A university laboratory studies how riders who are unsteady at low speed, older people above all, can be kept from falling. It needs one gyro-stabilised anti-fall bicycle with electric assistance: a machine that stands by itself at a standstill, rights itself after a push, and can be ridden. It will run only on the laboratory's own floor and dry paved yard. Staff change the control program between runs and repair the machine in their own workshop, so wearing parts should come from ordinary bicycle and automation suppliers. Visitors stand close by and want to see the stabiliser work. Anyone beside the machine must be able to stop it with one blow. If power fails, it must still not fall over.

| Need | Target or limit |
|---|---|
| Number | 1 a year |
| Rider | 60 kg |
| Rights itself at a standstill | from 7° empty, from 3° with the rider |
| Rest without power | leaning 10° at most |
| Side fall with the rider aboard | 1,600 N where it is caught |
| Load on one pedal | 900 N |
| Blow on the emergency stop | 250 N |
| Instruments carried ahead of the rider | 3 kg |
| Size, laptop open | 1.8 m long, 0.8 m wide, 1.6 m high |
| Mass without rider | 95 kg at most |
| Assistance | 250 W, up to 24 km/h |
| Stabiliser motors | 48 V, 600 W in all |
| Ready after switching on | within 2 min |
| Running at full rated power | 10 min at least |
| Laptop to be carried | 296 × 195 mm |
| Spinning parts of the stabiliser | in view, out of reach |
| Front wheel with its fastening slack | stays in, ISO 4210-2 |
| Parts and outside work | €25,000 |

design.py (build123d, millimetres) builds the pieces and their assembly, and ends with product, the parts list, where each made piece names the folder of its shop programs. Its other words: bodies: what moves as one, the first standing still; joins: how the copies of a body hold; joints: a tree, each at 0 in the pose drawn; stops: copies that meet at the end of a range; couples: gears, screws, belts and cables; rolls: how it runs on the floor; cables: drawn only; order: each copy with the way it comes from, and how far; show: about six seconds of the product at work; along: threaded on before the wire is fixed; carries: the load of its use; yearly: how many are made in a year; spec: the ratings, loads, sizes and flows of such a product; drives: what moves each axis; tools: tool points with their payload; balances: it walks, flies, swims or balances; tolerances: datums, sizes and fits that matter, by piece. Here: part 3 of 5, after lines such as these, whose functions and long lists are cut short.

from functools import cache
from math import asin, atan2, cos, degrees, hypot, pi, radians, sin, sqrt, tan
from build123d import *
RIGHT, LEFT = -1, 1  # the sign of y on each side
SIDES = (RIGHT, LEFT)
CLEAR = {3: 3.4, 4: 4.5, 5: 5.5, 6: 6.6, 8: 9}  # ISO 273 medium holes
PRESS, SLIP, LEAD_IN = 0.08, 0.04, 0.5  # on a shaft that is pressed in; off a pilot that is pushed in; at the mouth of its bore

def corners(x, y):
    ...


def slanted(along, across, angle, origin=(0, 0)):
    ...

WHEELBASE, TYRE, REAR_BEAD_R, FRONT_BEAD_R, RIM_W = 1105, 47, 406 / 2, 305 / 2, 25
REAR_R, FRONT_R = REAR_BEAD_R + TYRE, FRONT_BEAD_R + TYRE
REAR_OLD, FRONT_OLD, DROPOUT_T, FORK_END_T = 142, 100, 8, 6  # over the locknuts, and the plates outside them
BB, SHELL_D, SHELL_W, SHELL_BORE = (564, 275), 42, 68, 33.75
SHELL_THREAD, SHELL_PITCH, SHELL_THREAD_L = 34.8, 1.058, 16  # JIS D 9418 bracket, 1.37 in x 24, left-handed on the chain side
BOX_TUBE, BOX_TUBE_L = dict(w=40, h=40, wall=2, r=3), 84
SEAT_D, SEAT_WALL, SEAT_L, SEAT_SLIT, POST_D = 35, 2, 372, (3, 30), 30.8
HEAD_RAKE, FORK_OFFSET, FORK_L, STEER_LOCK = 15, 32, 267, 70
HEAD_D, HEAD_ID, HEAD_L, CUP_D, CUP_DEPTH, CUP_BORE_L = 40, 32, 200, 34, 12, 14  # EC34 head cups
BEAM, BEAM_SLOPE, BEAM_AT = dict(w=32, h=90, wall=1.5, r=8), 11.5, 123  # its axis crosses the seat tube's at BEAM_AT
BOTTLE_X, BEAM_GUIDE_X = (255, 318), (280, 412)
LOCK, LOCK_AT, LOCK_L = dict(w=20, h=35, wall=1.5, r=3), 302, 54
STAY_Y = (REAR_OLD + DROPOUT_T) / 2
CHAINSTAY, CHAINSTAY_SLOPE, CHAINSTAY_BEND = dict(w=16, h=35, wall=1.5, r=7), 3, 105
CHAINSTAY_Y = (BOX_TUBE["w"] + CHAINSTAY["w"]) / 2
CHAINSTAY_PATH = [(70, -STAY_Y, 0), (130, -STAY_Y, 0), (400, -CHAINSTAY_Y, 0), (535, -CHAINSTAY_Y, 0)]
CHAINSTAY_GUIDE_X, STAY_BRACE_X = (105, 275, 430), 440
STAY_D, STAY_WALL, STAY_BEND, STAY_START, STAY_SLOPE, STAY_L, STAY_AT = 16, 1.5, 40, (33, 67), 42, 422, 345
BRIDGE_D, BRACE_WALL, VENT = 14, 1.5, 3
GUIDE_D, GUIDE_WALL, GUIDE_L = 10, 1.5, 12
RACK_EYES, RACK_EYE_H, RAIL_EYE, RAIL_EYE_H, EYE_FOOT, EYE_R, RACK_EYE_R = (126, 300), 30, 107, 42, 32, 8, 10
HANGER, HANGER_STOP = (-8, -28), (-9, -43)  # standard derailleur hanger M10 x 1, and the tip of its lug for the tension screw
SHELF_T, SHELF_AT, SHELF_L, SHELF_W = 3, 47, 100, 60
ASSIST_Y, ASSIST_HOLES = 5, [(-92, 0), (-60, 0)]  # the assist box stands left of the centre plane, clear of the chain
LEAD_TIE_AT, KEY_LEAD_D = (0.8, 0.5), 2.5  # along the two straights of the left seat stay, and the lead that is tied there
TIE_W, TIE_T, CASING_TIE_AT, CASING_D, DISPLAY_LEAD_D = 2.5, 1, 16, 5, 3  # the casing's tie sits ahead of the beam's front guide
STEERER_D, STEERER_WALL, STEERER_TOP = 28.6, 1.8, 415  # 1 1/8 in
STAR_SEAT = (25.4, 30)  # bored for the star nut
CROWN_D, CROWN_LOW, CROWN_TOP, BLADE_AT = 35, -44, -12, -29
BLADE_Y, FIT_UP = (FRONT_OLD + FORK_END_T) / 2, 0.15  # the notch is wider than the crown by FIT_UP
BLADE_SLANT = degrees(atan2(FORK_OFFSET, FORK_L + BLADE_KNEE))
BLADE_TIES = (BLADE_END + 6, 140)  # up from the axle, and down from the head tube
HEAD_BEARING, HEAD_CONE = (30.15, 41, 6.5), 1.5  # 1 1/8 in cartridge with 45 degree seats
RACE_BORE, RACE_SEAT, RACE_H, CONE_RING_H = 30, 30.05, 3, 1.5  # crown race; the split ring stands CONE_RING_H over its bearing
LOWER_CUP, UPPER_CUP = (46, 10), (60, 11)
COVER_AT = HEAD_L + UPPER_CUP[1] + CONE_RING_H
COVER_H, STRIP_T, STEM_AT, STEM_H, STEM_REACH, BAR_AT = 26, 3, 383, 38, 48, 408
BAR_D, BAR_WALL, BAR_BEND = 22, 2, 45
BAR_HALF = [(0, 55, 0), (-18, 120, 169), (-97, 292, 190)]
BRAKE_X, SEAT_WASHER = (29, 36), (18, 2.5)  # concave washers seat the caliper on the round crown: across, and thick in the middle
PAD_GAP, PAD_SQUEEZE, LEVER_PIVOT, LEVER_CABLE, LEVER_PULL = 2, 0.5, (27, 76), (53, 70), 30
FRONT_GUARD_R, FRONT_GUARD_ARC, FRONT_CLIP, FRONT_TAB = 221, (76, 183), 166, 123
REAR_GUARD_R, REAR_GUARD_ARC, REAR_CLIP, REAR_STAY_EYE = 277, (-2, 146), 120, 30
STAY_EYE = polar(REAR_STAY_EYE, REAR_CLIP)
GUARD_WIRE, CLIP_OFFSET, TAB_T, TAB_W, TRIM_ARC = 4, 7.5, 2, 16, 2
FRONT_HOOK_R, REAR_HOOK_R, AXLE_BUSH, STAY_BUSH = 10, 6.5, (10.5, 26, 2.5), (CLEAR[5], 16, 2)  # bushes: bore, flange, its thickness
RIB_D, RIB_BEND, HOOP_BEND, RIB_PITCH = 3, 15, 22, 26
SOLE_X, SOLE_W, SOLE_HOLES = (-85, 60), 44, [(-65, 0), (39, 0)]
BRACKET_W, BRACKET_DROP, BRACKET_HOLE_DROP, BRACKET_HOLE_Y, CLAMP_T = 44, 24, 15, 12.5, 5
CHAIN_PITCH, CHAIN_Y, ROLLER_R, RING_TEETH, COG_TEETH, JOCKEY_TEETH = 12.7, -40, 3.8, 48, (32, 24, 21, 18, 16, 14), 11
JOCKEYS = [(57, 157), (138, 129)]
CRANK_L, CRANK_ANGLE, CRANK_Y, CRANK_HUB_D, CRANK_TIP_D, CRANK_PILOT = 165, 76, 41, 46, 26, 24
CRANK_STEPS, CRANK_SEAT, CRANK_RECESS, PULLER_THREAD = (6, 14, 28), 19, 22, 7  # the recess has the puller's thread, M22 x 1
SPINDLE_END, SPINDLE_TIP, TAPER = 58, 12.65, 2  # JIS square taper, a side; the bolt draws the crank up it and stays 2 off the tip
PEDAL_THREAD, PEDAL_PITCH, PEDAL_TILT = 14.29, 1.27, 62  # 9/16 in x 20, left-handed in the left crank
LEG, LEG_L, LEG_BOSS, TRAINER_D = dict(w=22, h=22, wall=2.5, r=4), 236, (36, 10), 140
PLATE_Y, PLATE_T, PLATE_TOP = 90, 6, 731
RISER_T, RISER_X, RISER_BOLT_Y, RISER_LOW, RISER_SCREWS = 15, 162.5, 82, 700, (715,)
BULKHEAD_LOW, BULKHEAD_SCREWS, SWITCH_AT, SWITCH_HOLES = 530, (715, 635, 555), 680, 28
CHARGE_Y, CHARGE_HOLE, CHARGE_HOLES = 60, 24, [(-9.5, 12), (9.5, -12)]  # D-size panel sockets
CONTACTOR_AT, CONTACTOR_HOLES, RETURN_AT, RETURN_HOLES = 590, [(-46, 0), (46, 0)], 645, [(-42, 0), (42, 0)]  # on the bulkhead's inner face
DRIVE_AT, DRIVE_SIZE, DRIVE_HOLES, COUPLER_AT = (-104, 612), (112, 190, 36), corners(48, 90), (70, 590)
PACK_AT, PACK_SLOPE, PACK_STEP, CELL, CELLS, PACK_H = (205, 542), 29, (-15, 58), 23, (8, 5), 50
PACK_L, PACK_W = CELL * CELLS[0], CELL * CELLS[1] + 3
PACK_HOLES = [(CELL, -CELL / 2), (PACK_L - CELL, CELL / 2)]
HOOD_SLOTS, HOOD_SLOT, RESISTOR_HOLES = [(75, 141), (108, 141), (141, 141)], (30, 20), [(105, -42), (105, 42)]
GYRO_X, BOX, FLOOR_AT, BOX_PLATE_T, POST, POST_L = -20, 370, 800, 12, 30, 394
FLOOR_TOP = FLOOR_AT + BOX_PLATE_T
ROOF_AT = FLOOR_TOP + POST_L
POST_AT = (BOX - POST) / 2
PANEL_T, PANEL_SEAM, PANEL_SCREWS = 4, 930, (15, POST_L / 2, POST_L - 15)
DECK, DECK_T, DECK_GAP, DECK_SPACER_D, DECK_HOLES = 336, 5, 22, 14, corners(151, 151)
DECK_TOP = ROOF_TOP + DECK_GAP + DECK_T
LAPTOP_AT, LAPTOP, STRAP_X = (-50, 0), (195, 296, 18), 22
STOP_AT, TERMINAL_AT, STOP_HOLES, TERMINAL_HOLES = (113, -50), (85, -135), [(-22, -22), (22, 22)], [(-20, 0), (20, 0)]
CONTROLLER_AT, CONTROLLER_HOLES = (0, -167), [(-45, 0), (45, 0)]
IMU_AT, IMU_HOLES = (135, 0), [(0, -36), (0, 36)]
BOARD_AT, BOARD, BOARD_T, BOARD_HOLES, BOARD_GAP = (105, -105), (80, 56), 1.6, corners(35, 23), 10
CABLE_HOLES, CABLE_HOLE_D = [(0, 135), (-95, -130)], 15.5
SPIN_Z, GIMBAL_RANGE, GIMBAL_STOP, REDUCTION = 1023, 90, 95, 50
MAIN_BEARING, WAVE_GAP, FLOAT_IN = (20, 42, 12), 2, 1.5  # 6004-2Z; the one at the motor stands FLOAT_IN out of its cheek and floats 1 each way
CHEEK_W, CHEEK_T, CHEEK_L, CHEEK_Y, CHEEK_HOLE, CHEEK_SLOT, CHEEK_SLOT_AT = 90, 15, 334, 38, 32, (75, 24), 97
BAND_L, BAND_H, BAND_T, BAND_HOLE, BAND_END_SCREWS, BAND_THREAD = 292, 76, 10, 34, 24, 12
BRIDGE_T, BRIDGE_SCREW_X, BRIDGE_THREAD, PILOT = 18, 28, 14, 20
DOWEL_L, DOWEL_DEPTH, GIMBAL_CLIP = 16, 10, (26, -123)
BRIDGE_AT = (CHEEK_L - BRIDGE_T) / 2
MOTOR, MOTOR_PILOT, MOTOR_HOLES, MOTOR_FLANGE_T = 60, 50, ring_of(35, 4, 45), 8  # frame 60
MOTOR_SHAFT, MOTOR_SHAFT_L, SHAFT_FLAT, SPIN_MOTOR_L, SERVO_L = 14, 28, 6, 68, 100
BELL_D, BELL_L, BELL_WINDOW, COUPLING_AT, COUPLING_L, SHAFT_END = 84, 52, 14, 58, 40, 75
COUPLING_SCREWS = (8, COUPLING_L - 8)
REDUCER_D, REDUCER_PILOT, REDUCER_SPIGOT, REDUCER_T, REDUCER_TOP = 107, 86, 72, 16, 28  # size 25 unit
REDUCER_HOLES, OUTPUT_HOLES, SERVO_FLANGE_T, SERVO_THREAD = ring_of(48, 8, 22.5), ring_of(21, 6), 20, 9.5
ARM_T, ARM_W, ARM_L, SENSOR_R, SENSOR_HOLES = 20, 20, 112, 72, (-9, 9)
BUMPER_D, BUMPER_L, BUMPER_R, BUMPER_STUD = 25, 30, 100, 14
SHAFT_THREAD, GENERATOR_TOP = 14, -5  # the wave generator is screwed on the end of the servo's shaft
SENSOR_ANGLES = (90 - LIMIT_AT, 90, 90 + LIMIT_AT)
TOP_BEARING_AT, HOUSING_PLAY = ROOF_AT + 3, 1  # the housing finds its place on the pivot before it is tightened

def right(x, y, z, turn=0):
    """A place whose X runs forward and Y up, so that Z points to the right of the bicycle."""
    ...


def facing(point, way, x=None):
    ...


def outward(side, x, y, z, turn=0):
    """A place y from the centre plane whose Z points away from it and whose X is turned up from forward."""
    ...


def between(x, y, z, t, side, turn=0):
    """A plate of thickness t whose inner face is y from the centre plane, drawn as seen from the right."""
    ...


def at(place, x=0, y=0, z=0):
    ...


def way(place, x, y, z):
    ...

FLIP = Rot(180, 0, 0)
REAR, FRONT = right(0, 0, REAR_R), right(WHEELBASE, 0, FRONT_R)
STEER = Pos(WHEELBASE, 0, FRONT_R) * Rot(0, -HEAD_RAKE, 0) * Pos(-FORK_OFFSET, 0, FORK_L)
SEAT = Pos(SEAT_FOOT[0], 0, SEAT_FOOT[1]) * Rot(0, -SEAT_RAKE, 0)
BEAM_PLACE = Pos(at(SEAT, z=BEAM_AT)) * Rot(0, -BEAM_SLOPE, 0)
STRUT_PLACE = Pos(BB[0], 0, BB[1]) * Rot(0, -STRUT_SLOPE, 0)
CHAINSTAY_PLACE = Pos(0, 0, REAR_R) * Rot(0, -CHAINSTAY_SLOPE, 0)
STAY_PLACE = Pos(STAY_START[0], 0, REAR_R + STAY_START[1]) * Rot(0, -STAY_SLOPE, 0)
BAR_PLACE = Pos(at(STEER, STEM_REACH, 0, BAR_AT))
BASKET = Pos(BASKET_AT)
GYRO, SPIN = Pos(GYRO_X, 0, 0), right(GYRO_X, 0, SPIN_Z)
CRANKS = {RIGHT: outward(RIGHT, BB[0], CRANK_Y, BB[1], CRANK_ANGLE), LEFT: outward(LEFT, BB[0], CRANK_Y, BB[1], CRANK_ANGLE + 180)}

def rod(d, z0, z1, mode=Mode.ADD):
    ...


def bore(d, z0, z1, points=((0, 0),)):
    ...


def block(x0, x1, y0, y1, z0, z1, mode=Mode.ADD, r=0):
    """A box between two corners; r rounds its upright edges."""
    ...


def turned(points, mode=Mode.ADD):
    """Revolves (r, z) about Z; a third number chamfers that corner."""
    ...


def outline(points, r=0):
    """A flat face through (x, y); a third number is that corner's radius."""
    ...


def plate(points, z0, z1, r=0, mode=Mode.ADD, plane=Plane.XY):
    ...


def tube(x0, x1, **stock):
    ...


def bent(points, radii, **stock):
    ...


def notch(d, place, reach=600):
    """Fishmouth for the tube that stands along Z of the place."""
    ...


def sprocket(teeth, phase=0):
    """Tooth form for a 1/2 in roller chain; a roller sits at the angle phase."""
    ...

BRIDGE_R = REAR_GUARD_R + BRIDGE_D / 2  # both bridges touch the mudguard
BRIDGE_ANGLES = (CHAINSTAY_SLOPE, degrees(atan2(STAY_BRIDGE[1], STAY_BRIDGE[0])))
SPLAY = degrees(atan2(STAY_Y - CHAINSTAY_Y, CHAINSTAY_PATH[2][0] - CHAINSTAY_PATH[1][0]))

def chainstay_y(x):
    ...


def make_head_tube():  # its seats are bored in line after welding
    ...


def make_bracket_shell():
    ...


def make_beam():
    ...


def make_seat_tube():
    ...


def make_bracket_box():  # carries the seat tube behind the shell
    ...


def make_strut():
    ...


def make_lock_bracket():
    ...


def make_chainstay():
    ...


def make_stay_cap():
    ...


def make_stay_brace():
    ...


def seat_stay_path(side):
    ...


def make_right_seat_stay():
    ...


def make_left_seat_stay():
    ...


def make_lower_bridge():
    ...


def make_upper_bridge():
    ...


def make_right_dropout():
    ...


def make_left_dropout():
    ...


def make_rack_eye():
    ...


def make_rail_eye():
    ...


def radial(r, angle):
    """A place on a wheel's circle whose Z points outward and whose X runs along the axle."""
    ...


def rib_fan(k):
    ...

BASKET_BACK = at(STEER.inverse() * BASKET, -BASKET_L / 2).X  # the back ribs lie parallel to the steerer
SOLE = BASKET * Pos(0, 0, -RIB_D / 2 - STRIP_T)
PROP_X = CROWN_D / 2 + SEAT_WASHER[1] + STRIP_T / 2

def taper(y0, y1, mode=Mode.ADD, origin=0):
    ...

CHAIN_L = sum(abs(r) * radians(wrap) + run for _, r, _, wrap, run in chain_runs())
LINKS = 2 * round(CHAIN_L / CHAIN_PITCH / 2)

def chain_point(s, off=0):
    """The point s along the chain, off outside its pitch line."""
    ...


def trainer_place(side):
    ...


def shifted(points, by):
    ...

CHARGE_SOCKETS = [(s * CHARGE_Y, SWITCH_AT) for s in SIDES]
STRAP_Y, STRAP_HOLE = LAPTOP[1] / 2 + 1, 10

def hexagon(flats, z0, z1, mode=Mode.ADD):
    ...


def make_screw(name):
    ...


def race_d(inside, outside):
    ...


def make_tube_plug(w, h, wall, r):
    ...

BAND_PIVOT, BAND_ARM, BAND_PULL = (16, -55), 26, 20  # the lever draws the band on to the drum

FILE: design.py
# ---------------------------------------------------------------- chain, derailleur, bracket and pedals

@cache
def make_chain():
    with BuildPart() as p:
        step = CHAIN_L / LINKS
        edges = [Wire.make_polygon([chain_point((k + u) * step, s * h) for k in range(LINKS) for u, h in ((-0.17, 4), (0.17, 4), (0.5, 2.6))]) for s in (1, -1)]
        for z in (-3.2, 1.3):
            extrude(Pos(0, 0, z) * Face(edges[0], [edges[1]]), 1.9, dir=(0, 0, 1))
        with Locations(*[chain_point(k * step) for k in range(LINKS)]):
            rod(2 * ROLLER_R - 2.6, -1.3, 1.3)
    return p.part


HANGER_AT = (HANGER[0], REAR_R + HANGER[1])
KNUCKLE_AT, LINK_T = (-30, REAR_R - 36), 5
DERAILLEUR_Z = REAR_OLD / 2 + DROPOUT_T
CAGE_Z = (-CHAIN_Y - 6.5, -CHAIN_Y + 4.5)


@cache
def make_derailleur():
    with BuildPart() as p:
        x, z = HANGER_STOP[0], REAR_R + HANGER_STOP[1]
        plate([(1, 233), (-30, 225), (-30, z - 3), (x, z - 3), (1, 216)], DERAILLEUR_Z, DERAILLEUR_Z + LINK_T, 5)
        block(x - 6, x, z, z + 4, DERAILLEUR_Z - 5, DERAILLEUR_Z + 1)  # the tension screw's tab bears on the hanger's lug
        with Locations(KNUCKLE_AT):
            rod(22, DERAILLEUR_Z, DERAILLEUR_Z + 14)
        plate([(-41, 212), (-44, 172), (-8, 168), (-6, 190), (-19, 198)], DERAILLEUR_Z, DERAILLEUR_Z + 14, 4)
        loft([Plane.YZ.offset(x) * outline([(y, z), (y + 24, z), (y + 24, z + 18), (y, z + 18)], 4) for x, y, z in ((-14, 169, 73), (58, 166, 50))])
        plate([(42, 172), (50, 146), (70, 148), (82, 190), (56, 196)], CAGE_Z[1] + 2, 70, 8)
        bore(10, DERAILLEUR_Z, DERAILLEUR_Z + LINK_T, [HANGER_AT])
    return p.part


@cache
def make_hanger_bolt():
    with BuildPart() as p:
        turned([(0, -LINK_T - DROPOUT_T), (5, -LINK_T - DROPOUT_T, 0.5), (5, 0), (8, 0), (8, 2.5, 0.6), (0, 2.5)])
        hexagon(5, -2, 2.5, Mode.SUBTRACT)
    return p.part


@cache
def make_derailleur_cage():
    with BuildPart() as p:
        for z in CAGE_Z:
            plate([(46, 158), (62, 146), (84, 168), (112, 150), (126, 104), (150, 108), (160, 140), (132, 148), (112, 176), (72, 192)], z, z + 2, 5)
            plate([(86, 176), (108, 160), (106, 171), (88, 181)], z, z + 2, 1.5, Mode.SUBTRACT)
            plate([(132, 112), (146, 114), (153, 137), (146, 139), (145, 124), (130, 121)], z, z + 2, 1.5, Mode.SUBTRACT)
        with Locations(*JOCKEYS):
            rod(6, CAGE_Z[0], CAGE_Z[1] + 2)
    return p.part


@cache
def make_jockey():
    with BuildPart() as p:
        extrude(Pos(0, 0, -1) * sprocket(JOCKEY_TEETH), 2)
        rod(26, -4.3, 4.3)
        bore(6.1, -5, 5)
    return p.part


@cache
def make_cartridge():
    """Sealed bottom bracket with its torque sensor"""
    with BuildPart() as p:
        half, thread = SHELL_W / 2, SHELL_W / 2 - SHELL_THREAD_L + 2
        turned([(8.55, -half + 2), (15, -half + 2), (15, -thread), (16.5, -thread), (16.5, thread), (SHELL_THREAD / 2, thread), (SHELL_THREAD / 2, half),
                (20, half), (20, half + 2), (8.55, half + 2)])
    return p.part


@cache
def make_cartridge_cup():
    with BuildPart() as p:
        turned([(15, -SHELL_THREAD_L + 2), (SHELL_THREAD / 2, -SHELL_THREAD_L + 2), (SHELL_THREAD / 2, 0), (20, 0), (20, 2), (12, 2), (12, -2), (15, -2)])
    return p.part


@cache
def make_spindle():
    with BuildPart() as p:
        root = CRANK_Y - 3
        rod(17, -root, root)
        for s in SIDES:
            taper(s * root, s * SPINDLE_END)
        rod(17, -SPINDLE_END, SPINDLE_END, Mode.INTERSECT)
        for s in SIDES:
            bore(8, s * SPINDLE_END, s * (SPINDLE_END - 18))
    return p.part


@cache
def make_crank_bolt():
    with BuildPart() as p:
        turned([(0, -16), (4, -16, 0.5), (4, 0), (9.5, 0), (9.5, 2), (7, 2), (7, 7, 0.6), (0, 7)])
        hexagon(8, 2, 7, Mode.SUBTRACT)
    return p.part


@cache
def make_crank_cap():
    with BuildPart() as p:
        r = CRANK_RECESS / 2
        turned([(0, -1), (r - 2, -1), (r - 2, -5), (r, -5, 0.5), (r, 0), (r + 1, 0), (r + 1, 1, 0.6), (0, 1.5)])
    return p.part


@cache
def make_ring_nut():
    with BuildPart() as p:
        turned([(4, -7.5), (4.98, -7.5), (4.98, 0), (6.5, 0), (6.5, 1.5, 0.5), (4, 1.5)])
    return p.part


@cache
def make_ring_bolt():
    with BuildPart() as p:
        turned([(0, -10), (4, -10, 0.4), (4, 0), (6.5, 0), (6.5, 2, 0.8), (0, 2)])
        hexagon(5, -3, 2, Mode.SUBTRACT)
    return p.part


@cache
def make_pedal_spindle():
    with BuildPart() as p:
        turned([(0, -12), (PEDAL_THREAD / 2, -12, 0.6), (PEDAL_THREAD / 2, 0), (9, 0), (9, 10), (5, 10), (5, 88), (7, 88), (7, 93), (0, 93)])
        for s in SIDES:
            block(s * 7.5, s * 10, -10, 10, 2, 10, Mode.SUBTRACT)
    return p.part


@cache
def make_pedal():
    with BuildPart() as p:
        plate([(-14, 10.5), (14, 10.5), (36, 22), (36, 96), (-36, 96), (-36, 22)], -11, 11, 6, plane=Plane.XZ)
        for s in SIDES:
            plate([(s * 11, 24), (s * 29, 30), (s * 29, 88), (s * 11, 88)], -11, 11, 4, Mode.SUBTRACT, Plane.XZ)
        rod(24, 10.5, 97)
        bore(10.1, 0, 88)
        bore(15, 87.8, 97)
    return p.part


@cache
def make_pedal_reflector():
    with BuildPart() as p:
        block(36, 38, -6, 6, 34, 86)
    return p.part


# ---------------------------------------------------------------- saddle and controls

SADDLE_ROWS = [  # x, half width, underside, top
    (266, 30, 792, 808), (272, 62, 783, 822), (286, 88, 774, 829), (312, 104, 762, 831), (348, 110, 751, 828), (388, 100, 746, 822),
    (424, 70, 755, 819), (462, 42, 768, 820), (502, 33, 776, 822), (528, 27, 781, 816), (541, 18, 784, 802), (545, 8, 786, 792)]
POST_TOP = 500


@cache
def make_saddle():
    with BuildPart() as p:
        for x, half, low, top in SADDLE_ROWS:
            with BuildSketch(Plane.YZ.offset(x)):
                with BuildLine():
                    high = top - low
                    side = [(0.99, 0.24), (0.97, 0.45), (0.8, 0.83), (0.45, 0.97)]
                    for s in SIDES:  # the cover's welt
                        Line((s * half, low + 0.08 * high), (s * 0.995 * half, low + 0.19 * high))
                        ThreePointArc((s * 0.995 * half, low + 0.19 * high), (s * (half + 0.015 * high), low + 0.215 * high), (s * 0.99 * half, low + 0.24 * high))
                    Spline([(half * u, low + high * v) for u, v in side] + [(0, top)] + [(-half * u, low + high * v) for u, v in side[::-1]])
                    Spline([(half * u, low + high * v) for u, v in ((-1, 0.08), (-0.85, 0), (0, 0.12), (0.85, 0), (1, 0.08))])
                make_face()
        loft()
        with Locations(SEAT):
            bore(26, SEAT_L, POST_TOP)
    return p.part


@cache
def make_seat_post():
    with BuildPart() as p:
        turned([(13.5, 250), (POST_D / 2, 250), (POST_D / 2, SEAT_L + 6), (13, SEAT_L + 16), (13, POST_TOP), (11, POST_TOP), (11, SEAT_L + 14), (13.5, SEAT_L + 4)])
    return p.part


SEAT_PINCH = right(-26, 0, -7)

@cache
def make_seat_clamp():
    with BuildPart() as p:
        turned([(SEAT_D / 2, -15), (21.5, -15, 1), (21.5, 4, 1), (POST_D / 2, 4), (POST_D / 2, 0), (SEAT_D / 2, 0)])
        block(-33, -19, -11, 11, -14, 0, r=3)
        block(-34, 0, -1.5, 1.5, -15, 4, Mode.SUBTRACT)
        with Locations(SEAT_PINCH):
            rod(CLEAR[6], 0, 11, Mode.SUBTRACT)
            rod(6, -11, 0, Mode.SUBTRACT)
    return p.part


@cache
def make_seat_lever():
    with BuildPart() as p:
        with Locations(SEAT_PINCH):
            rod(16, 11, 43)
            rod(6, -13, 11)
        plate([(-33, -8), (-20, -4), (-13, -50), (-21, -54)], 38, 43, 3, plane=Plane.XZ)
    return p.part


STEM_PINCH = [facing((-21, -10, z), (0, -1, 0)) for z in (10, 28)]
BAR_BOLTS = corners(16.5, 12)


@cache
def make_stem():
    with BuildPart() as p:
        bar = BAR_AT - STEM_AT
        rod(38, 0, STEM_H)
        block(-27, 0, -10, 10, 2, STEM_H - 2, r=3)
        plate([(0, 3), (STEM_REACH - 15, bar - 17), (STEM_REACH - 15, bar + 13), (0, STEM_H - 1)], -15, 15, plane=Plane.XZ)
        block(STEM_REACH - 16, STEM_REACH - 1, -19, 19, bar - 22, bar + 22, r=3)
        bore(STEERER_D, 0, STEM_H)
        block(-28, 0, -1, 1, 0, STEM_H, Mode.SUBTRACT)
        notch(BAR_D, right(STEM_REACH, 0, bar))
        with Locations(*STEM_PINCH):
            bore(CLEAR[5], 0, -10)
            bore(5, -10, -20)
        with Locations(Pos(STEM_REACH, 0, bar) * Rot(0, 90, 0)):
            bore(5, 0, -14, BAR_BOLTS)
    return p.part


@cache
def make_stem_plate():
    with BuildPart() as p:
        block(-22, 22, -19, 19, 1, 9, r=5)
        with Locations(Rot(90, 0, 0)):
            rod(30, -7, 7)
        block(-30, 30, -30, 30, -20, 1, Mode.SUBTRACT)
        notch(BAR_D, Rot(90, 0, 0))
        bore(CLEAR[5], 0, 20, BAR_BOLTS)
    return p.part


@cache
def make_head_inner_ring():
    with BuildPart() as p:
        inside, outside, high = HEAD_BEARING
        turned([(inside / 2, 0), (race_d(inside, outside) / 2, 0), (race_d(inside, outside) / 2, high), (inside / 2, high, HEAD_CONE)])
    return p.part


@cache
def make_head_outer_ring():  # with its balls and seals
    with BuildPart() as p:
        inside, outside, high = HEAD_BEARING
        seal, land = race_d(inside, outside) / 2 + 0.05, outside / 2 - HEAD_CONE - 0.5
        turned([(seal, 0.3), (land, 0.3), (land, 0), (outside / 2, 0, HEAD_CONE), (outside / 2, high), (land, high), (land, high - 0.3), (seal, high - 0.3)])
    return p.part


def cone_r(z):
    """Of a cone that sits in a head bearing, z beyond the bearing's face."""
    return HEAD_BEARING[0] / 2 + HEAD_CONE + z


@cache
def make_crown_race():
    with BuildPart() as p:
        back = -CROWN_TOP - LOWER_CUP[1]
        turned([(RACE_BORE / 2, back - RACE_H), (cone_r(back - RACE_H), back - RACE_H), (cone_r(0.8), 0.8), (19.5, 0.8), (19.5, back), (RACE_BORE / 2, back)])
    return p.part


@cache
def make_compression_ring():
    """Split, so that the top cap's preload wedges it between steerer and bearing"""
    with BuildPart() as p:
        turned([(STEERER_D / 2, -2), (cone_r(-2), -2), (cone_r(0.5), 0.5), (cone_r(0.5), CONE_RING_H), (STEERER_D / 2, CONE_RING_H)])
        block(0, 20, -1, 1, -2, CONE_RING_H, Mode.SUBTRACT)
    return p.part


@cache
def make_star_nut():
    with BuildPart() as p:
        r = STAR_SEAT[0] / 2
        turned([(3, 0), (r, 0), (r, 1), (5, 2), (5, 12), (r, 12), (r, 13), (3, 14)])
    return p.part


GRIP_WAY = Vector(BAR_HALF[2]) - Vector(BAR_HALF[1])


def on_bar(side, dip=0):
    """Z outward along the grip from the bar's upper bend; X forward, dipped by an angle."""
    way_out = Vector(GRIP_WAY.X, side * GRIP_WAY.Y, GRIP_WAY.Z).normalized()
    ahead = Vector(1, 0, 0) - way_out * way_out.X
    return BAR_PLACE * facing((BAR_HALF[1][0], side * BAR_HALF[1][1], BAR_HALF[1][2]), way_out, ahead) * Rot(0, 0, side * dip)


def bar_clip(z0, z1):
    rod(29, z0, z1)
    bore(BAR_D, z0 - 30, z1 + 30)


@cache
def make_grip():
    with BuildPart() as p:
        end = GRIP_WAY.length
        for z, back, half in ((80, 15, 15), (110, 17, 16.5), (145, 26, 16.5), (175, 31, 15.5), (end + 3, 20, 14)):
            with BuildSketch(Plane.XY.offset(z)):
                with Locations(((half - back) / 2, 0)):
                    Ellipse((half + back) / 2, half)
        loft()
        bore(0.97 * BAR_D, 0, end)
    return p.part


@cache
def make_lever_bracket():
    with BuildPart() as p:
        plate([(8, 61), (30, 58), (46, 44), (60, 44), (60, 63), (44, 66), (34, 84), (21, 84), (16, 77), (8, 77)], -8, 8, 2, plane=Plane.XZ)
        bar_clip(61, 77)
        block(17, 70, -4.2, 4.2, 62, 90, Mode.SUBTRACT)
        with Locations(right(LEVER_PIVOT[0], 0, LEVER_PIVOT[1])):
            rod(5, -8, 8)
    return p.part


@cache
def make_brake_lever():
    with BuildPart() as p:
        plate([(21, 71, 4), (46, 62.05, 0), (58, 62.05, 0), (66, 80), (67, 112, 30), (85, 174), (77, 177), (57, 114, 30), (52, 92), (21, 82, 4)], -4, 4, 3, plane=Plane.XZ)
        notch(5.1, right(LEVER_PIVOT[0], 0, LEVER_PIVOT[1]))
    return p.part


@cache
def make_shifter():
    with BuildPart() as p:
        with Locations(right(44, 2, 38)):
            Cylinder(21, 24)
        fillet(p.edges().filter_by(GeomType.CIRCLE), 6)
        block(8, 36, -4, 8, 45, 58)
        plate([(54, 6), (64, 4), (68, 54), (60, 58), (53, 40)], 30, 46, 3)
        bar_clip(45, 58)
    return p.part


@cache
def make_display():
    with BuildPart() as p:
        plate([(-46, -16), (14, -12), (18, -26), (-10, -40), (-46, -26)], 14, 58, 5)
        block(-10, 10, -20, 0, 43, 57)
        bar_clip(43, 57)
    return p.part


MIRROR_AT, MIRROR_BALL = Vector(-103, -205, -18), Vector(18, 0, 56)  # from the middle of the handlebar, and of the mirror


@cache
def make_mirror_arm():
    with BuildPart() as p:
        root = BAR_PLACE.inverse() * on_bar(RIGHT)
        bent([at(root, 0, -12, 36), (-18, -165, 132), MIRROR_AT + MIRROR_BALL], 15, d=7)
        with Locations(root):
            rod(29, 30, 42)
            bore(BAR_D, 0, 60)
        with Locations(MIRROR_AT + MIRROR_BALL):
            Sphere(10)
    return p.part


@cache
def make_mirror():
    with BuildPart() as p:
        plate([(-32, 40), (-32, -54), (24, -54), (36, 30), (20, 60)], -12, 12, 24, plane=Plane.XZ)
        fillet(p.faces().sort_by(Axis.Y)[0].edges(), 10)
        with Locations(MIRROR_BALL):
            Sphere(10, mode=Mode.SUBTRACT)
        plate([(-26, 34), (-26, -48), (19, -48), (29, 28), (14, 48)], -12, -10, 18, Mode.SUBTRACT, Plane.XZ)
    return p.part


@cache
def make_mirror_glass():
    with BuildPart() as p:
        plate([(-26, 34), (-26, -48), (19, -48), (29, 28), (14, 48)], -11.5, -10, 18, plane=Plane.XZ)
    return p.part


@cache
def make_mirror_reflector():
    with BuildPart() as p:
        plate([(-12, 28), (-12, -38), (4, -42), (8, 30)], 12, 13.5, 3, plane=Plane.XZ)
    return p.part


@cache
def make_brace_pad():
    with BuildPart() as p:
        tube(-75, 75, d=38, wall=(38 - 0.96 * BRIDGE_D) / 2)
        block(-75, 75, -2, 2, -20, 0, Mode.SUBTRACT)
    return p.part


PAD_DROP, BRAKE_HORN = FORK_L + BLADE_AT - FRONT_BEAD_R - 1.5, 54
PAD_H, PAD_BACK, SHOE_NUT_Y = 8, 22, 33
PAD_SWING = degrees((PAD_GAP + PAD_SQUEEZE) / (PAD_DROP + PAD_H / 2))


def brake_arm(side, x, horn):
    """One arm of the side-pull caliper with the stud and cap nut of its pad, hanging from the pivot at the origin."""
    leg = [(side * y, z, 6) for y, z in ((0, 9), (26, 2), (42, -30), (40, -62), (SHOE_NUT_Y - 2, -96), (PAD_BACK, -96), (PAD_BACK, -78), (32, -56), (32, -30), (20, -10), (0, -9))]
    plate([(y, z, 3) for y, z, _ in leg], x, x + 6, plane=Plane.YZ)
    plate(horn, x, x + 6, 3, plane=Plane.YZ)
    with Locations(Rot(0, 90, 0)):
        rod(19, x, x + 6)
        bore(6.1, 0, 60)
    with BuildPart() as nut:
        rod(12, -4, 2)
        hexagon(10, 2, 7)
        turned([(0, 7), (4.5, 7), (4.5, 11, 2), (0, 11)])
    add(outward(side, x + 3, SHOE_NUT_Y, -PAD_DROP) * nut.part)


@cache
def make_brake_pad():
    with BuildPart() as p:
        plate([(-24, -PAD_H / 2), (24, -PAD_H / 2), (24, PAD_H / 2), (-24, PAD_H / 2)], RIM_W / 2 + PAD_GAP, PAD_BACK, 2)
    return p.part


@cache
def make_right_brake_arm():
    with BuildPart() as p:
        brake_arm(RIGHT, BRAKE_X[1], [(0, 8), (0, -8), (30, -14), (60, -20), (60, -9), (32, -2)])
    return p.part


@cache
def make_left_brake_arm():
    with BuildPart() as p:
        brake_arm(LEFT, BRAKE_X[0], [(0, 8), (0, -6), (30, 10), (58, 24), (56, 33), (26, 20)])
        with Locations((BRAKE_X[1] + 3, BRAKE_HORN, 28)):  # stop for the casing
            rod(12, -4, 4)
            bore(5.2, -4, 4)
    return p.part


BRAKE_BOLT_END = 32


@cache
def make_brake_washer():
    with BuildPart() as p:
        rod(SEAT_WASHER[0], 0, CROWN_D / 2 + SEAT_WASHER[1])
        bore(6.2, 0, CROWN_D)
        notch(CROWN_D, Rot(0, 90, 0))
    return p.part


@cache
def make_brake_bolt():
    with BuildPart() as p:
        seat, collar = PROP_X + STRIP_T / 2, SEAT_WASHER[0] / 2
        turned([(0, -BRAKE_BOLT_END), (3, -BRAKE_BOLT_END, 0.5), (3, seat), (collar, seat), (collar, BRAKE_X[0] - 0.3), (3, BRAKE_X[0] - 0.3), (3, BRAKE_X[1] + 6.3), (6.5, BRAKE_X[1] + 6.3), (6.5, BRAKE_X[1] + 12, 2), (0, BRAKE_X[1] + 12)])
    return p.part


@cache
def make_stay_clip():
    with BuildPart() as p:
        block(-5, 5, -CLIP_OFFSET - 5, 5, 0, 6, r=2)
        plate([(-CLIP_OFFSET - 2, -1), (-CLIP_OFFSET + 2, -1), (-CLIP_OFFSET + 2, 4, 2), (-CLIP_OFFSET - 2, 4, 2)], -5, 5, mode=Mode.SUBTRACT, plane=Plane.YZ)
        bore(CLEAR[4], 0, 6)
    return p.part


LAMP = Pos(12, 0, -52) * Rot(0, 98, 0)


@cache
def make_lamp():
    with BuildPart() as p:
        with BuildSketch(Plane(LAMP * Rot(90, 0, 0))):
            with BuildLine():
                Spline((4, -26), (14, -20), (24, 0), (28, 22), tangents=((1, 0.2), (0, 1)))
                Polyline((28, 22), (0, 22), (0, -26), (4, -26))
            make_face()
        revolve(axis=Axis(LAMP.position, way(LAMP, 0, 0, 1)))
        block(-7, 7, -6, 6, -36, 0, r=3)
        rod(5, 0, 11)
        add(LAMP * make_lamp_lens(), mode=Mode.SUBTRACT)
    return p.part


@cache
def make_lamp_lens():
    with BuildPart() as p:
        turned([(0, 18), (26, 18), (26, 20), (25, 20), (25, 22), (28, 22), (28, 25), (20, 28), (0, 30)])
    return p.part


@cache
def make_assist_box():
    with BuildPart() as p:
        block(-105, -20, -34, 34, 0, 70, r=6)
        fillet(p.faces().sort_by(Axis.Z)[-1].edges(), 4)
        plate([(-36, 14), (36, 14), (36, 72), (-36, 72)], -105, -100, 4, plane=Plane.YZ)  # rim of the end cover
        block(-100, -20, -35, 35, 0, 14, r=3)  # base with its screws
        with Locations(*[outward(s, x, 35, 7) for s in SIDES for x in (-92, -58)]):
            rod(5.5, 0, 1.5)
        bore(5, 0, 16, ASSIST_HOLES)
    return p.part


@cache
def make_trainer_axle():
    with BuildPart() as p:
        turned([(0, -LEG_BOSS[1]), (5, -LEG_BOSS[1], 0.6), (5, 0), (9, 0), (9, 2), (6, 2), (6, 24.4), (0, 24.4)])
        hexagon(17, 24.4, 30)
    return p.part


@cache
def make_trainer_disc():
    with BuildPart() as p:
        turned([(6.1, 2.2), (14, 2.2), (14, 10), (48, 10), (50, 3), (54, 3), (54, 27, 1), (49, 27), (46, 19), (34, 18), (26, 24), (6.1, 24)])
        with BuildSketch():
            with PolarLocations(41, 5):
                Ellipse(4, 13)
        extrude(amount=30, mode=Mode.SUBTRACT)
    return p.part


@cache
def make_trainer_tyre():
    with BuildPart() as p:
        revolve(Plane.XZ * outline([(54, 3, 0), (TRAINER_D / 2, 3, 11), (TRAINER_D / 2, 27, 11), (54, 27, 0)]), Axis.Z)
    return p.part


@cache
def make_trainer_cap():
    with BuildPart() as p:
        revolve(Plane.XZ * outline([(0, 32), (20, 32), (20, 24), (22, 24), (22, 36, 7), (0, 37)]), Axis.Z)
    return p.part


# ---------------------------------------------------------------- motors and reducer

MOTOR_BEARING = (12, 28, 8)


@cache
def make_motor_case(length):
    with BuildPart() as p:
        block(-MOTOR / 2, MOTOR / 2, -MOTOR / 2, MOTOR / 2, -length, 0, r=4)
        for x, y in corners(1, 1):
            block(x * 18.5, x * 40, y * 18.5, y * 40, -length, -MOTOR_FLANGE_T, Mode.SUBTRACT, 5)
        rod(MOTOR_PILOT - SLIP, 0, 3)
        turned([(0, 3), (7.5, 3), (7.5, -2), (14, -2), (14, -10), (25, -10), (25, 14 - length), (14, 14 - length), (14, 6 - length), (7, 6 - length), (7, 2 - length), (0, 2 - length)], Mode.SUBTRACT)
        bore(CLEAR[5], -MOTOR_FLANGE_T, 0, MOTOR_HOLES)
        block(-9, 9, -MOTOR / 2 - 10, -MOTOR / 2, 6 - length, 26 - length, r=2)  # socket for the lead
    return p.part


@cache
def make_motor_stator(length):
    with BuildPart() as p:
        turned([(17, -12), (23, -12), (23, -18), (25, -18), (25, 22 - length), (23, 22 - length), (23, 16 - length), (17, 16 - length), (17, 22 - length), (15.5, 22 - length), (15.5, -18), (17, -18)])
        with PolarLocations(16, 12):
            with Locations((0, 0, -length / 2)):
                Box(2, 2, length, mode=Mode.SUBTRACT)
    return p.part


@cache
def make_motor_rotor(length):
    with BuildPart() as p:
        turned([(0, MOTOR_SHAFT_L), (MOTOR_SHAFT / 2, MOTOR_SHAFT_L, 0.6), (MOTOR_SHAFT / 2, -2), (6, -2), (6, -10), (8, -10), (8, -18), (15, -18), (15, 22 - length), (8, 22 - length),
                (8, 14 - length), (6, 14 - length), (6, 4 - length), (0, 4 - length)])
        block(-10, 10, SHAFT_FLAT, 10, 6, MOTOR_SHAFT_L, Mode.SUBTRACT)
        bore(5, MOTOR_SHAFT_L, MOTOR_SHAFT_L - SHAFT_THREAD)
    return p.part


@cache
def make_encoder():
    with BuildPart() as p:
        turned([(0, -24), (24, -24, 2), (24, 0), (22, 0), (22, -10), (0, -10)])
        block(20, 32, -7, 7, -22, -11, r=2)
    return p.part


@cache
def make_coupling():
    with BuildPart() as p:
        bellows = [(r, z) for k in range(4) for r, z in ((12, 14 + 3 * k), (12, 15.5 + 3 * k), (15, 15.5 + 3 * k), (15, 17 + 3 * k))][:-1]
        turned([(MOTOR_SHAFT / 2, 0, 0.5), (16, 0, 0.5), (16, 14), *bellows, (15, 26), (16, 26), (16, COUPLING_L, 0.5), (MOTOR_SHAFT / 2, COUPLING_L, 0.5)])
        with Locations(*[Pos(0, 0, z) * Rot(-90, 0, 0) for z in COUPLING_SCREWS]):
            bore(5, 0, 20)
    return p.part


@cache
def make_circular_spline():
    with BuildPart() as p:
        spigot = (REDUCER_SPIGOT - SLIP) / 2
        turned([(31.5, -REDUCER_T - 4), (spigot, -REDUCER_T - 4, 0.5), (spigot, -REDUCER_T), (REDUCER_D / 2, -REDUCER_T, 0.5), (REDUCER_D / 2, 0, 0.5), (33, 0), (33, -4), (31.5, -4)])
        bore(CLEAR[5], -REDUCER_T, 0, REDUCER_HOLES)
    return p.part


@cache
def make_cross_roller_ring():
    with BuildPart() as p:
        r = (REDUCER_PILOT - SLIP) / 2
        turned([(33, 0), (r, 0), (r, 26, 0.6), (33, 26), (33, 23), (37, 19), (33, 15)])
    return p.part


@cache
def make_cross_rollers():
    with BuildPart() as p:
        turned([(29.1, 19), (33, 15.1), (37, 19), (33, 22.9)])
    return p.part


@cache
def make_flexspline():
    """With the inner race and the output flange."""
    with BuildPart() as p:
        turned([(30.7, -REDUCER_T), (31.3, -REDUCER_T), (31.3, 11), (32.9, 11), (32.9, 15.1), (29, 19), (32.9, 22.9), (32.9, REDUCER_TOP), (PILOT / 2, REDUCER_TOP, 0.5),
                (PILOT / 2, REDUCER_TOP - 5), (0, REDUCER_TOP - 5), (0, 10), (30.7, 10)])
        bore(6, REDUCER_TOP - 13, REDUCER_TOP, OUTPUT_HOLES)
    return p.part


@cache
def make_wave_generator():
    """Its bore has a flat, a lead-in, and a floor that the shaft's end is drawn against."""
    with BuildPart() as p:
        mouth, floor = -28, MOTOR_SHAFT_L - REDUCER_T - SERVO_FLANGE_T
        with BuildSketch(Plane.XY.offset(-14)):
            Ellipse(30.6, 29.8)
        extrude(amount=GENERATOR_TOP + 14)
        rod(26, mouth, -14)
        with BuildSketch(Plane.XY.offset(mouth)):
            Circle(MOTOR_SHAFT / 2)
            with Locations((0, SHAFT_FLAT + 5)):
                Rectangle(20, 10, mode=Mode.SUBTRACT)
        extrude(amount=floor - mouth, mode=Mode.SUBTRACT)
        turned([(0, mouth), (MOTOR_SHAFT / 2 + LEAD_IN, mouth), (SHAFT_FLAT - LEAD_IN, mouth + 2), (0, mouth + 2)], Mode.SUBTRACT)
        bore(CLEAR[5], floor, GENERATOR_TOP)
    return p.part


# ---------------------------------------------------------------- electrics

@cache
def make_pack_cells():
    with BuildPart() as p:
        with Locations((PACK_L / 2, 0, 0)):
            with GridLocations(CELL, CELL, *CELLS):
                rod(CELL - 0.5, 4, PACK_H - 3)
        block(6, PACK_L - 6, 6 - CELL * CELLS[1] / 2, CELL * CELLS[1] / 2 - 6, 3.5, 4)
        bore(9, 3, 5, PACK_HOLES)
    return p.part


@cache
def make_pack_case():
    """Base, lid, and the taped end that holds the fuse and the thermistor."""
    with BuildPart() as p:
        block(0, PACK_L + 1.5, -PACK_W / 2, PACK_W / 2, 0, PACK_H, r=12)
        block(-5, PACK_L, -PACK_W / 2 + 1.4, PACK_W / 2 - 1.4, 3.5, PACK_H - 3, Mode.SUBTRACT, 10)
        block(-5, 5 * CELL, -PACK_W, PACK_W, 3.5, PACK_H - 3, Mode.SUBTRACT)
        for x in range(5 * CELL + 6, PACK_L - 12, 12):  # laps of the tape
            for s in SIDES:
                block(x, x + 3, s * PACK_W / 2, s * (PACK_W / 2 + 0.6), 0, PACK_H)
        block(-8, 0, -16, 16, 0, 26, r=2)  # terminals
        block(-2, 10, -16, 16, 0, 3.5)
        with Locations(*PACK_HOLES):
            rod(9, 0, PACK_H)
        bore(5, 0, 16, PACK_HOLES)
    return p.part


DRIVE_PLUGS = [(72, 30, 22), (32, 36, 40), (-12, 42, 42)]  # height, length, width


@cache
def make_drive():
    with BuildPart() as p:
        w, h, t = DRIVE_SIZE
        block(-w / 2, w / 2, -h / 2, h / 2, 0, 3, r=2)
        block(-w / 2, w / 2, 11 - h / 2, h / 2 - 11, 3, t, r=1)
        for k in range(6):  # windows beside the power terminals
            block(w / 2 - 12, w / 2 - 4, 7.6 * k - 83.5, 7.6 * k - 78.5, t - 1, t, Mode.SUBTRACT)
        bore(CLEAR[4], 0, 3, DRIVE_HOLES)
    return p.part


@cache
def make_drive_plug(k):
    with BuildPart() as p:
        _, length, wide = DRIVE_PLUGS[k]
        plate([(0, -wide / 2), (length - 14, -wide / 2), (length, -7), (length, 7), (length - 14, wide / 2), (0, wide / 2)], 12, 27)
        block(4, length - 16, 4 - wide / 2, wide / 2 - 4, 26, 27, Mode.SUBTRACT)
    return p.part


@cache
def make_drive_terminal():
    with BuildPart() as p:
        block(0, 16, -24, 24, 14, 30)
        bore(4, 26, 30, [(9, 7.6 * k) for k in (-2.5, -1.5, -0.5, 0.5, 1.5, 2.5)])
    return p.part


@cache
def make_lead_coupler():
    with BuildPart() as p:
        half = [(8, 45), (17, 28), (17, 6), (19, 6)]
        plate(half + [(x, -y) for x, y in half[::-1]] + [(-x, -y) for x, y in half] + [(-x, y) for x, y in half[::-1]], 0, 16)
        bore(CLEAR[4], 0, 3)
        bore(10, 3, 16)
    return p.part


@cache
def make_main_switch():
    with BuildPart() as p:
        block(-36, 36, -24, 24, 0, 6, r=6)
        rod(42, 6, 14)
        rod(29, -40, 0)
        bore(CLEAR[5], 0, 6, [(s * SWITCH_HOLES, 0) for s in SIDES])
    return p.part


@cache
def make_switch_knob():
    with BuildPart() as p:
        rod(30, 14, 18)
        block(-4, 4, -17, 17, 18, 28, r=3)
    return p.part


CONTACTOR_STUDS, CONTACTOR_H, RETURN_H = corners(20, 14), 45, 16


@cache
def make_contactor():
    with BuildPart() as p:
        block(-52, 52, -12, 12, 0, 4, r=4)
        block(-36, 36, -28, 28, 0, CONTACTOR_H, r=4)
        with Locations(*CONTACTOR_STUDS):
            rod(10, CONTACTOR_H, CONTACTOR_H + 6)
        bore(CLEAR[5], 0, 4, CONTACTOR_HOLES)
    return p.part


@cache
def make_return_bar():
    with BuildPart() as p:
        block(-48, 48, -7, 7, 0, 5, r=3)
        block(-35, 35, -7, 7, 5, RETURN_H)
        bore(CLEAR[4], 0, 5, RETURN_HOLES)
    return p.part


@cache
def make_charge_socket():
    with BuildPart() as p:
        block(-13, 13, -15.5, 15.5, 0, 2, r=3.5)
        rod(CHARGE_HOLE - 0.4, -24, 0)
        bore(19.5, -14, 2)
        bore(CLEAR[3], 0, 2, CHARGE_HOLES)
    return p.part


@cache
def make_resistor():
    with BuildPart() as p:
        block(-15, 15, -48, 48, -5, 0, r=3)
        block(-11, 11, -35, 35, -20, -5)
        for s in SIDES:
            for z in (-9, -13, -17):
                block(s * 8, s * 11, -35, 35, z, z + 2, Mode.SUBTRACT)
        bore(4, -5, 0, [(0, y) for _, y in RESISTOR_HOLES])
    return p.part


@cache
def make_controller():
    with BuildPart() as p:
        plate(shifted(corners(60, 47), (0, 47)), -12, 12, 4, plane=Plane.XZ)
        for x in (-14, 14, 38):
            plate(shifted(corners(11, 26), (x, 36)), 11, 12, 1, Mode.SUBTRACT, Plane.XZ)
        bore(4, 0, 10, CONTROLLER_HOLES)
    return p.part


@cache
def make_controller_terminal():
    with BuildPart() as p:
        block(-54, 54, -8, 4, 94, 103)
        with Locations(*[right(-47.5 + 5 * k, -8, 99) for k in range(20)]):
            bore(3, -2, 0)
    return p.part


@cache
def make_imu():
    with BuildPart() as p:
        block(-20, 20, -42, 42, 0, 4, r=4)
        block(-20, 20, -30, 30, 4, 40, r=3)
        bore(CLEAR[4], 0, 4, IMU_HOLES)
    return p.part


SENSOR_H = FLOOR_AT + REDUCER_TOP - FLOOR_TOP - 2


@cache
def make_sensor():
    with BuildPart() as p:
        block(-14, 14, -7, 7, 0, SENSOR_H, r=2)
        bore(CLEAR[3], 0, SENSOR_H, [(x, 0) for x in SENSOR_HOLES])
        bore(6.5, SENSOR_H - 4, SENSOR_H, [(x, 0) for x in SENSOR_HOLES])
    return p.part


@cache
def make_bumper():
    with BuildPart() as p:
        turned([(0, -BUMPER_STUD), (3, -BUMPER_STUD, 0.5), (3, 0), (BUMPER_D / 2, 0), (BUMPER_D / 2, BUMPER_L, 2), (0, BUMPER_L)])
    return p.part


@cache
def make_standoff():
    with BuildPart() as p:
        hexagon(5.5, 0, BOARD_GAP)
        rod(3, -6, 0)
        bore(3, BOARD_GAP - 6, BOARD_GAP)
    return p.part


@cache
def make_grommet():
    with BuildPart() as p:
        r = CABLE_HOLE_D / 2
        turned([(r - 2, -2, 1), (r + 2, -2), (r + 2, 0), (r, 0), (r, BOX_PLATE_T), (r + 2, BOX_PLATE_T), (r + 2, BOX_PLATE_T + 2), (r - 2, BOX_PLATE_T + 2, 1)])
    return p.part


@cache
def make_laptop():
    with BuildPart() as p:
        deep, wide, high = LAPTOP
        block(-deep / 2, deep / 2, -wide / 2, wide / 2, 0, high, r=10)
        block(-36, 62, -132, 132, high - 2, high, Mode.SUBTRACT, 3)
        block(-90, -44, -45, 45, high - 0.5, high, Mode.SUBTRACT, 3)
        with Locations((13, 0, high - 1.25)):
            with GridLocations(18.5, 18.5, 5, 14):
                Box(15, 15, 1.5)
        for x in (20, 42):
            block(x, x + 13, -wide / 2, 6 - wide / 2, 6, 12, Mode.SUBTRACT)
        add(Pos(deep / 2, 0, high) * make_laptop_lid(), mode=Mode.SUBTRACT)
    return p.part


@cache
def make_laptop_lid():  # stands open on the laptop's own friction hinge
    with BuildPart() as p:
        plate([(-LAPTOP[1] / 2, 0, 2), (LAPTOP[1] / 2, 0, 2), (LAPTOP[1] / 2, 190), (-LAPTOP[1] / 2, 190)], -7, 0, 10, plane=Plane.YZ)
        block(-7, -6, -129, 129, 26, 172, Mode.SUBTRACT)
        block(-7, 0, -110, 110, -9, 0)  # hinge barrel and its pins
        with Locations(right(-3.5, 0, -5)):
            rod(4, -125, 125)
    return p.part


@cache
def make_laptop_strap():
    with BuildPart() as p:
        for grow, mode in ((1.2, Mode.ADD), (0, Mode.SUBTRACT)):
            y = STRAP_Y - 1 + grow
            plate([(-y, -DECK_T - grow), (y, -DECK_T - grow), (y, LAPTOP[2] + grow), (-y, LAPTOP[2] + grow)], -2.4, 2.4, grow, mode, Plane.YZ)
    return p.part


@cache
def make_usb_adapter():
    with BuildPart() as p:
        plate([(-16, 0), (16, 0), (16, 42), (9, 52), (7, 90), (-7, 90), (-9, 52), (-16, 42)], 0, 18, 2)
    return p.part


@cache
def make_stop_box():
    with BuildPart() as p:
        block(-33, 33, -33, 33, 0, 40, r=5)
        block(-30, 30, -30, 30, 12, 40, Mode.SUBTRACT, 3)
        bore(4, 0, 11, STOP_HOLES)
    return p.part


@cache
def make_stop_lid():
    with BuildPart() as p:
        block(-33, 33, -33, 33, 40, 50, r=5)
        chamfer(p.faces().sort_by(Axis.Z)[-1].edges(), 4)
        bore(22, 40, 50)  # IEC 60947 22 mm mounting hole
    return p.part


@cache
def make_stop_switch():
    with BuildPart() as p:
        turned([(0, 14), (15, 14), (15, 40), (11, 40), (11, 50), (14.5, 50), (14.5, 59), (8.1, 59), (8.1, 46), (0, 46)])
    return p.part


@cache
def make_stop_button():
    with BuildPart() as p:
        turned([(0, 50), (8, 50), (8, 63), (13, 63), (13, 71), (20, 73), (20, 78, 2), (0, 80)])
    return p.part


@cache
def make_terminal_strip():
    with BuildPart() as p:
        block(-26, 26, -11, 11, 0, 22)
        for k in range(4):
            block(-23 + 12 * k, -13 + 12 * k, -11, 11, 12, 22, Mode.SUBTRACT)
        bore(4, 0, 11, TERMINAL_HOLES)
    return p.part


# ---------------------------------------------------------------- assembly

UNDER = Pos(0, 0, -0.05)  # a flat nut or head bridges the mudguard's curve
FAR = SPIN * Rot(0, 180, 0)
FLOOR, ROOF, DECK_PLACE = GYRO * Pos(0, 0, FLOOR_AT), GYRO * Pos(0, 0, ROOF_AT), GYRO * Pos(0, 0, DECK_TOP)
INSIDE = GYRO * Pos(0, 0, FLOOR_TOP)
WALLS = [GYRO * Rot(0, 0, 90 * k) * right(0, -BOX / 2, 0) for k in range(4)]
GUSSETS = [GYRO * Rot(0, 0, 90 * k) * facing((s * (POST_AT - POST / 2), -POST_AT, z), (0, 0, up), (-s, 0, 0))
           for z, up in ((FLOOR_TOP, 1), (ROOF_AT, -1)) for k in range(4) for s in SIDES]
YOKES = [GYRO * Pos(0, 0, SPIN_Z + s * BRIDGE_AT - BRIDGE_T / 2) for s in (-1, 1)]
CHEEKS = [place * Pos(0, 0, CHEEK_Y) for place in (SPIN, FAR)]
BAND_ENDS = [SPIN * Rot(0, 90 * s, 0) * Pos(0, 0, BAND_L / 2) for s in SIDES]
BELL = FAR * Pos(0, 0, CHEEK_Y + CHEEK_T)
SPIN_MOTOR, SERVO = BELL * Pos(0, 0, BELL_L) * Rot(0, 180, 0), FLOOR * Pos(0, 0, -REDUCER_T - SERVO_FLANGE_T)
MOTORS = [(SPIN_MOTOR, SPIN_MOTOR_L), (SERVO, SERVO_L)]
MOTOR_BEARINGS = [place * Pos(0, 0, z) for place, length in MOTORS for z in (-10, 6 - length)]
SENSORS = [INSIDE * Rot(0, 0, a) * Pos(SENSOR_R, 0, 0) for a in SENSOR_ANGLES]
RISERS = [GYRO * facing((s * RISER_X, 0, 0), (1, 0, 0), (0, 1, 0)) for s in (1, -1)]
SWITCH = RISERS[1] * Pos(0, SWITCH_AT, -RISER_T / 2) * FLIP
SOCKETS = [RISERS[1] * Pos(x, y, -RISER_T / 2) * FLIP for x, y in CHARGE_SOCKETS]
CONTACTOR, RETURN_BAR = [RISERS[1] * Pos(0, z, RISER_T / 2) for z in (CONTACTOR_AT, RETURN_AT)]
PLATE_OUT = PLATE_Y + PLATE_T
DRIVES = [outward(s, DRIVE_AT[0], PLATE_OUT, DRIVE_AT[1]) for s in SIDES]
DRIVE_TERMINAL = Pos(DRIVE_SIZE[0] / 2, -62, 0)
COUPLER = outward(RIGHT, COUPLER_AT[0], PLATE_OUT, COUPLER_AT[1], 8)
CONTROLLER, IMU, BOARD_PLACE = INSIDE * Pos(CONTROLLER_AT), INSIDE * Pos(IMU_AT), INSIDE * Pos(*BOARD_AT, BOARD_GAP)
STOP, TERMINAL, LAPTOP_PLACE = DECK_PLACE * Pos(STOP_AT), DECK_PLACE * Pos(TERMINAL_AT), DECK_PLACE * Pos(LAPTOP_AT)
USB = WALLS[3] * Pos(POST_AT - 2, 1024, PANEL_T)
CALIPER, STEM, STEM_FACE = STEER * Pos(0, 0, BLADE_AT), STEER * Pos(0, 0, STEM_AT), STEER * Pos(STEM_REACH, 0, BAR_AT) * Rot(0, 90, 0)
HEAD_BEARINGS = [STEER * FLIP * Pos(0, 0, LOWER_CUP[1] - HEAD_BEARING[2]), STEER * Pos(0, 0, HEAD_L + UPPER_CUP[1] - HEAD_BEARING[2])]
COVER, FORK_TIPS = STEER * Pos(0, 0, COVER_AT), [STEER * Pos(FORK_OFFSET, s * BLADE_Y, -FORK_L) * Rot(0, -BLADE_SLANT, 0) for s in SIDES]
TIES = [FORK_TIPS[0] * Pos(0, 0, BLADE_TIES[0]), STEER * Pos(0, -BLADE_Y, -BLADE_TIES[1])]
MAIN_BEARINGS = [CHEEKS[0], CHEEKS[1] * Pos(0, 0, -FLOAT_IN), GYRO * Pos(0, 0, TOP_BEARING_AT)]
BAND_LEVER = REAR * Pos(*BAND_PIVOT, 0)
BASKET_CLAMP = STEER * Pos(BASKET_BACK + RIB_D / 2, 0, COVER_AT + COVER_H - BRACKET_HOLE_DROP) * Rot(0, 90, 0)
LAMP_PLACE = SOLE * Pos(SOLE_HOLES[1])
LEVERS = [on_bar(s, 45) for s in SIDES]
PEDALS = [CRANKS[s] * Pos(CRANK_L, 0, CRANK_STEPS[2]) * Rot(0, 0, s * (CRANK_ANGLE - PEDAL_TILT)) for s in SIDES]
TRAINERS = [trainer_place(s) * Pos(0, 0, LEG_BOSS[1]) for s in SIDES]
CLIPS = [FRONT * radial(FRONT_GUARD_R, FRONT_CLIP), REAR * radial(REAR_GUARD_R, REAR_CLIP)]
TAB_FOOT = FRONT * radial(FRONT_GUARD_R, FRONT_TAB)
BRIDGES = [REAR * radial(BRIDGE_R, a) for a in BRIDGE_ANGLES]

HUB_BEARINGS, DYNAMO_BEARINGS = [REAR * Pos(0, 0, z) for z in (22, -34)], [FRONT * Pos(0, 0, z) for z in (32, -40)]
DROPOUT_OUT, FORK_OUT = REAR_OLD / 2 + DROPOUT_T, FRONT_OLD / 2 + FORK_END_T
AXLE_NUT_Y = FORK_OUT + GUARD_WIRE + AXLE_BUSH[2]
GIMBAL_CLIP_PLACE = CHEEKS[1] * Pos(*GIMBAL_CLIP, CHEEK_T)
STAY_TIE = CHAINSTAY_PLACE * Pos(CHAINSTAY_GUIDE_X[0], STAY_Y, 0)
LEFT_STAY = [Vector(point) for point in seat_stay_path(LEFT)]
LEAD_TIES = [STAY_PLACE * facing(a + (b - a) * share, b - a, Vector(0, 1, 0).cross(b - a)) for a, b, share in zip(LEFT_STAY, LEFT_STAY[1:], LEAD_TIE_AT)]
ASSIST = SEAT * Pos(0, ASSIST_Y, SHELF_AT + SHELF_T)
STAY_HOOK = (STAY_EYE[0], REAR_R + STAY_EYE[1])
SIDE_VIEW = right(0, 0, 0)


def on_stay(along, side, turn=0):
    x, z = slanted(along, 0, STAY_SLOPE, STAY_START)
    return between(x, REAR_OLD / 2, REAR_R + z, DROPOUT_T, side, STAY_SLOPE + turn)


def under_chainstay(x, side):
    splay = SPLAY if CHAINSTAY_Y < chainstay_y(x) < STAY_Y else 0
    return CHAINSTAY_PLACE * Pos(x, side * chainstay_y(x), -(CHAINSTAY["h"] + GUIDE_D) / 2) * Rot(0, 0, -side * splay)


def under_beam(x, side):
    return BEAM_PLACE * Pos(x, side * 6, -(BEAM["h"] + GUIDE_D) / 2)


CASING_TIE = under_beam(BEAM_GUIDE_X[1] + CASING_TIE_AT, RIGHT) * Rot(0, 90, 0)


def cross_rib_place(k):
    x = k * RIB_PITCH + RIB_D * tan(radians(rib_fan(k)))
    return BASKET * Pos(x, 0, RIB_D) * Rot(0, rib_fan(k), 0)


def on(place, points, z=0):
    return [place * Pos(x, y, z) for x, y in points]


def below(place, points, z=0):
    return [p * FLIP for p in on(place, points, z)]


def both_sides(points, y):
    return [outward(s, x, y, z) for s in SIDES for x, z in points]


def screws(name, places):
    return [place * make_screw(name) for place in places]


if __name__ == "__main__":
    assembly = Compound(children=[
        # frame
        STEER * make_head_tube(),  # Head tube-1
        right(BB[0], 0, BB[1]) * make_bracket_shell(),  # Bracket shell-1
        BEAM_PLACE * make_beam(),  # Beam-1
        SEAT * make_seat_tube(),  # Seat tube-1
        Pos(BB[0], 0, BB[1]) * make_bracket_box(),  # Bracket box-1
        STRUT_PLACE * make_strut(),  # Strut-1
        SEAT * Pos(0, 0, LOCK_AT) * make_lock_bracket(),  # Lock bracket-1
        Pos(BB[0] - BOX_TUBE_L, 0, BB[1]) * make_tube_plug(**BOX_TUBE),  # Box plug-1
        SEAT * Pos(-LOCK_L, 0, LOCK_AT) * make_tube_plug(**LOCK),  # Lock plug-1
        *[CHAINSTAY_PLACE * turn * make_chainstay() for turn in (Pos(), FLIP)],  # Chainstay
        *[CHAINSTAY_PLACE * facing((CHAINSTAY_PATH[0][0], s * STAY_Y, 0), (-1, 0, 0), (0, 1, 0)) * make_stay_cap() for s in SIDES],  # Stay cap
        CHAINSTAY_PLACE * Pos(STAY_BRACE_X, 0, 0) * Rot(0, 0, 90) * make_stay_brace(),  # Stay brace-1
        STAY_PLACE * make_right_seat_stay(),  # Right seat stay-1
        STAY_PLACE * make_left_seat_stay(),  # Left seat stay-1
        BRIDGES[0] * make_lower_bridge(),  # Lower bridge-1
        BRIDGES[1] * make_upper_bridge(),  # Upper bridge-1
        between(0, REAR_OLD / 2, REAR_R, DROPOUT_T, RIGHT) * make_right_dropout(),  # Right dropout-1
        between(0, REAR_OLD / 2, REAR_R, DROPOUT_T, LEFT) * make_left_dropout(),  # Left dropout-1
        *[on_stay(along, s) * make_rack_eye() for s in SIDES for along in RACK_EYES],  # Rack eye
        on_stay(RAIL_EYE, RIGHT, 180) * make_rail_eye(),  # Rail eye-1
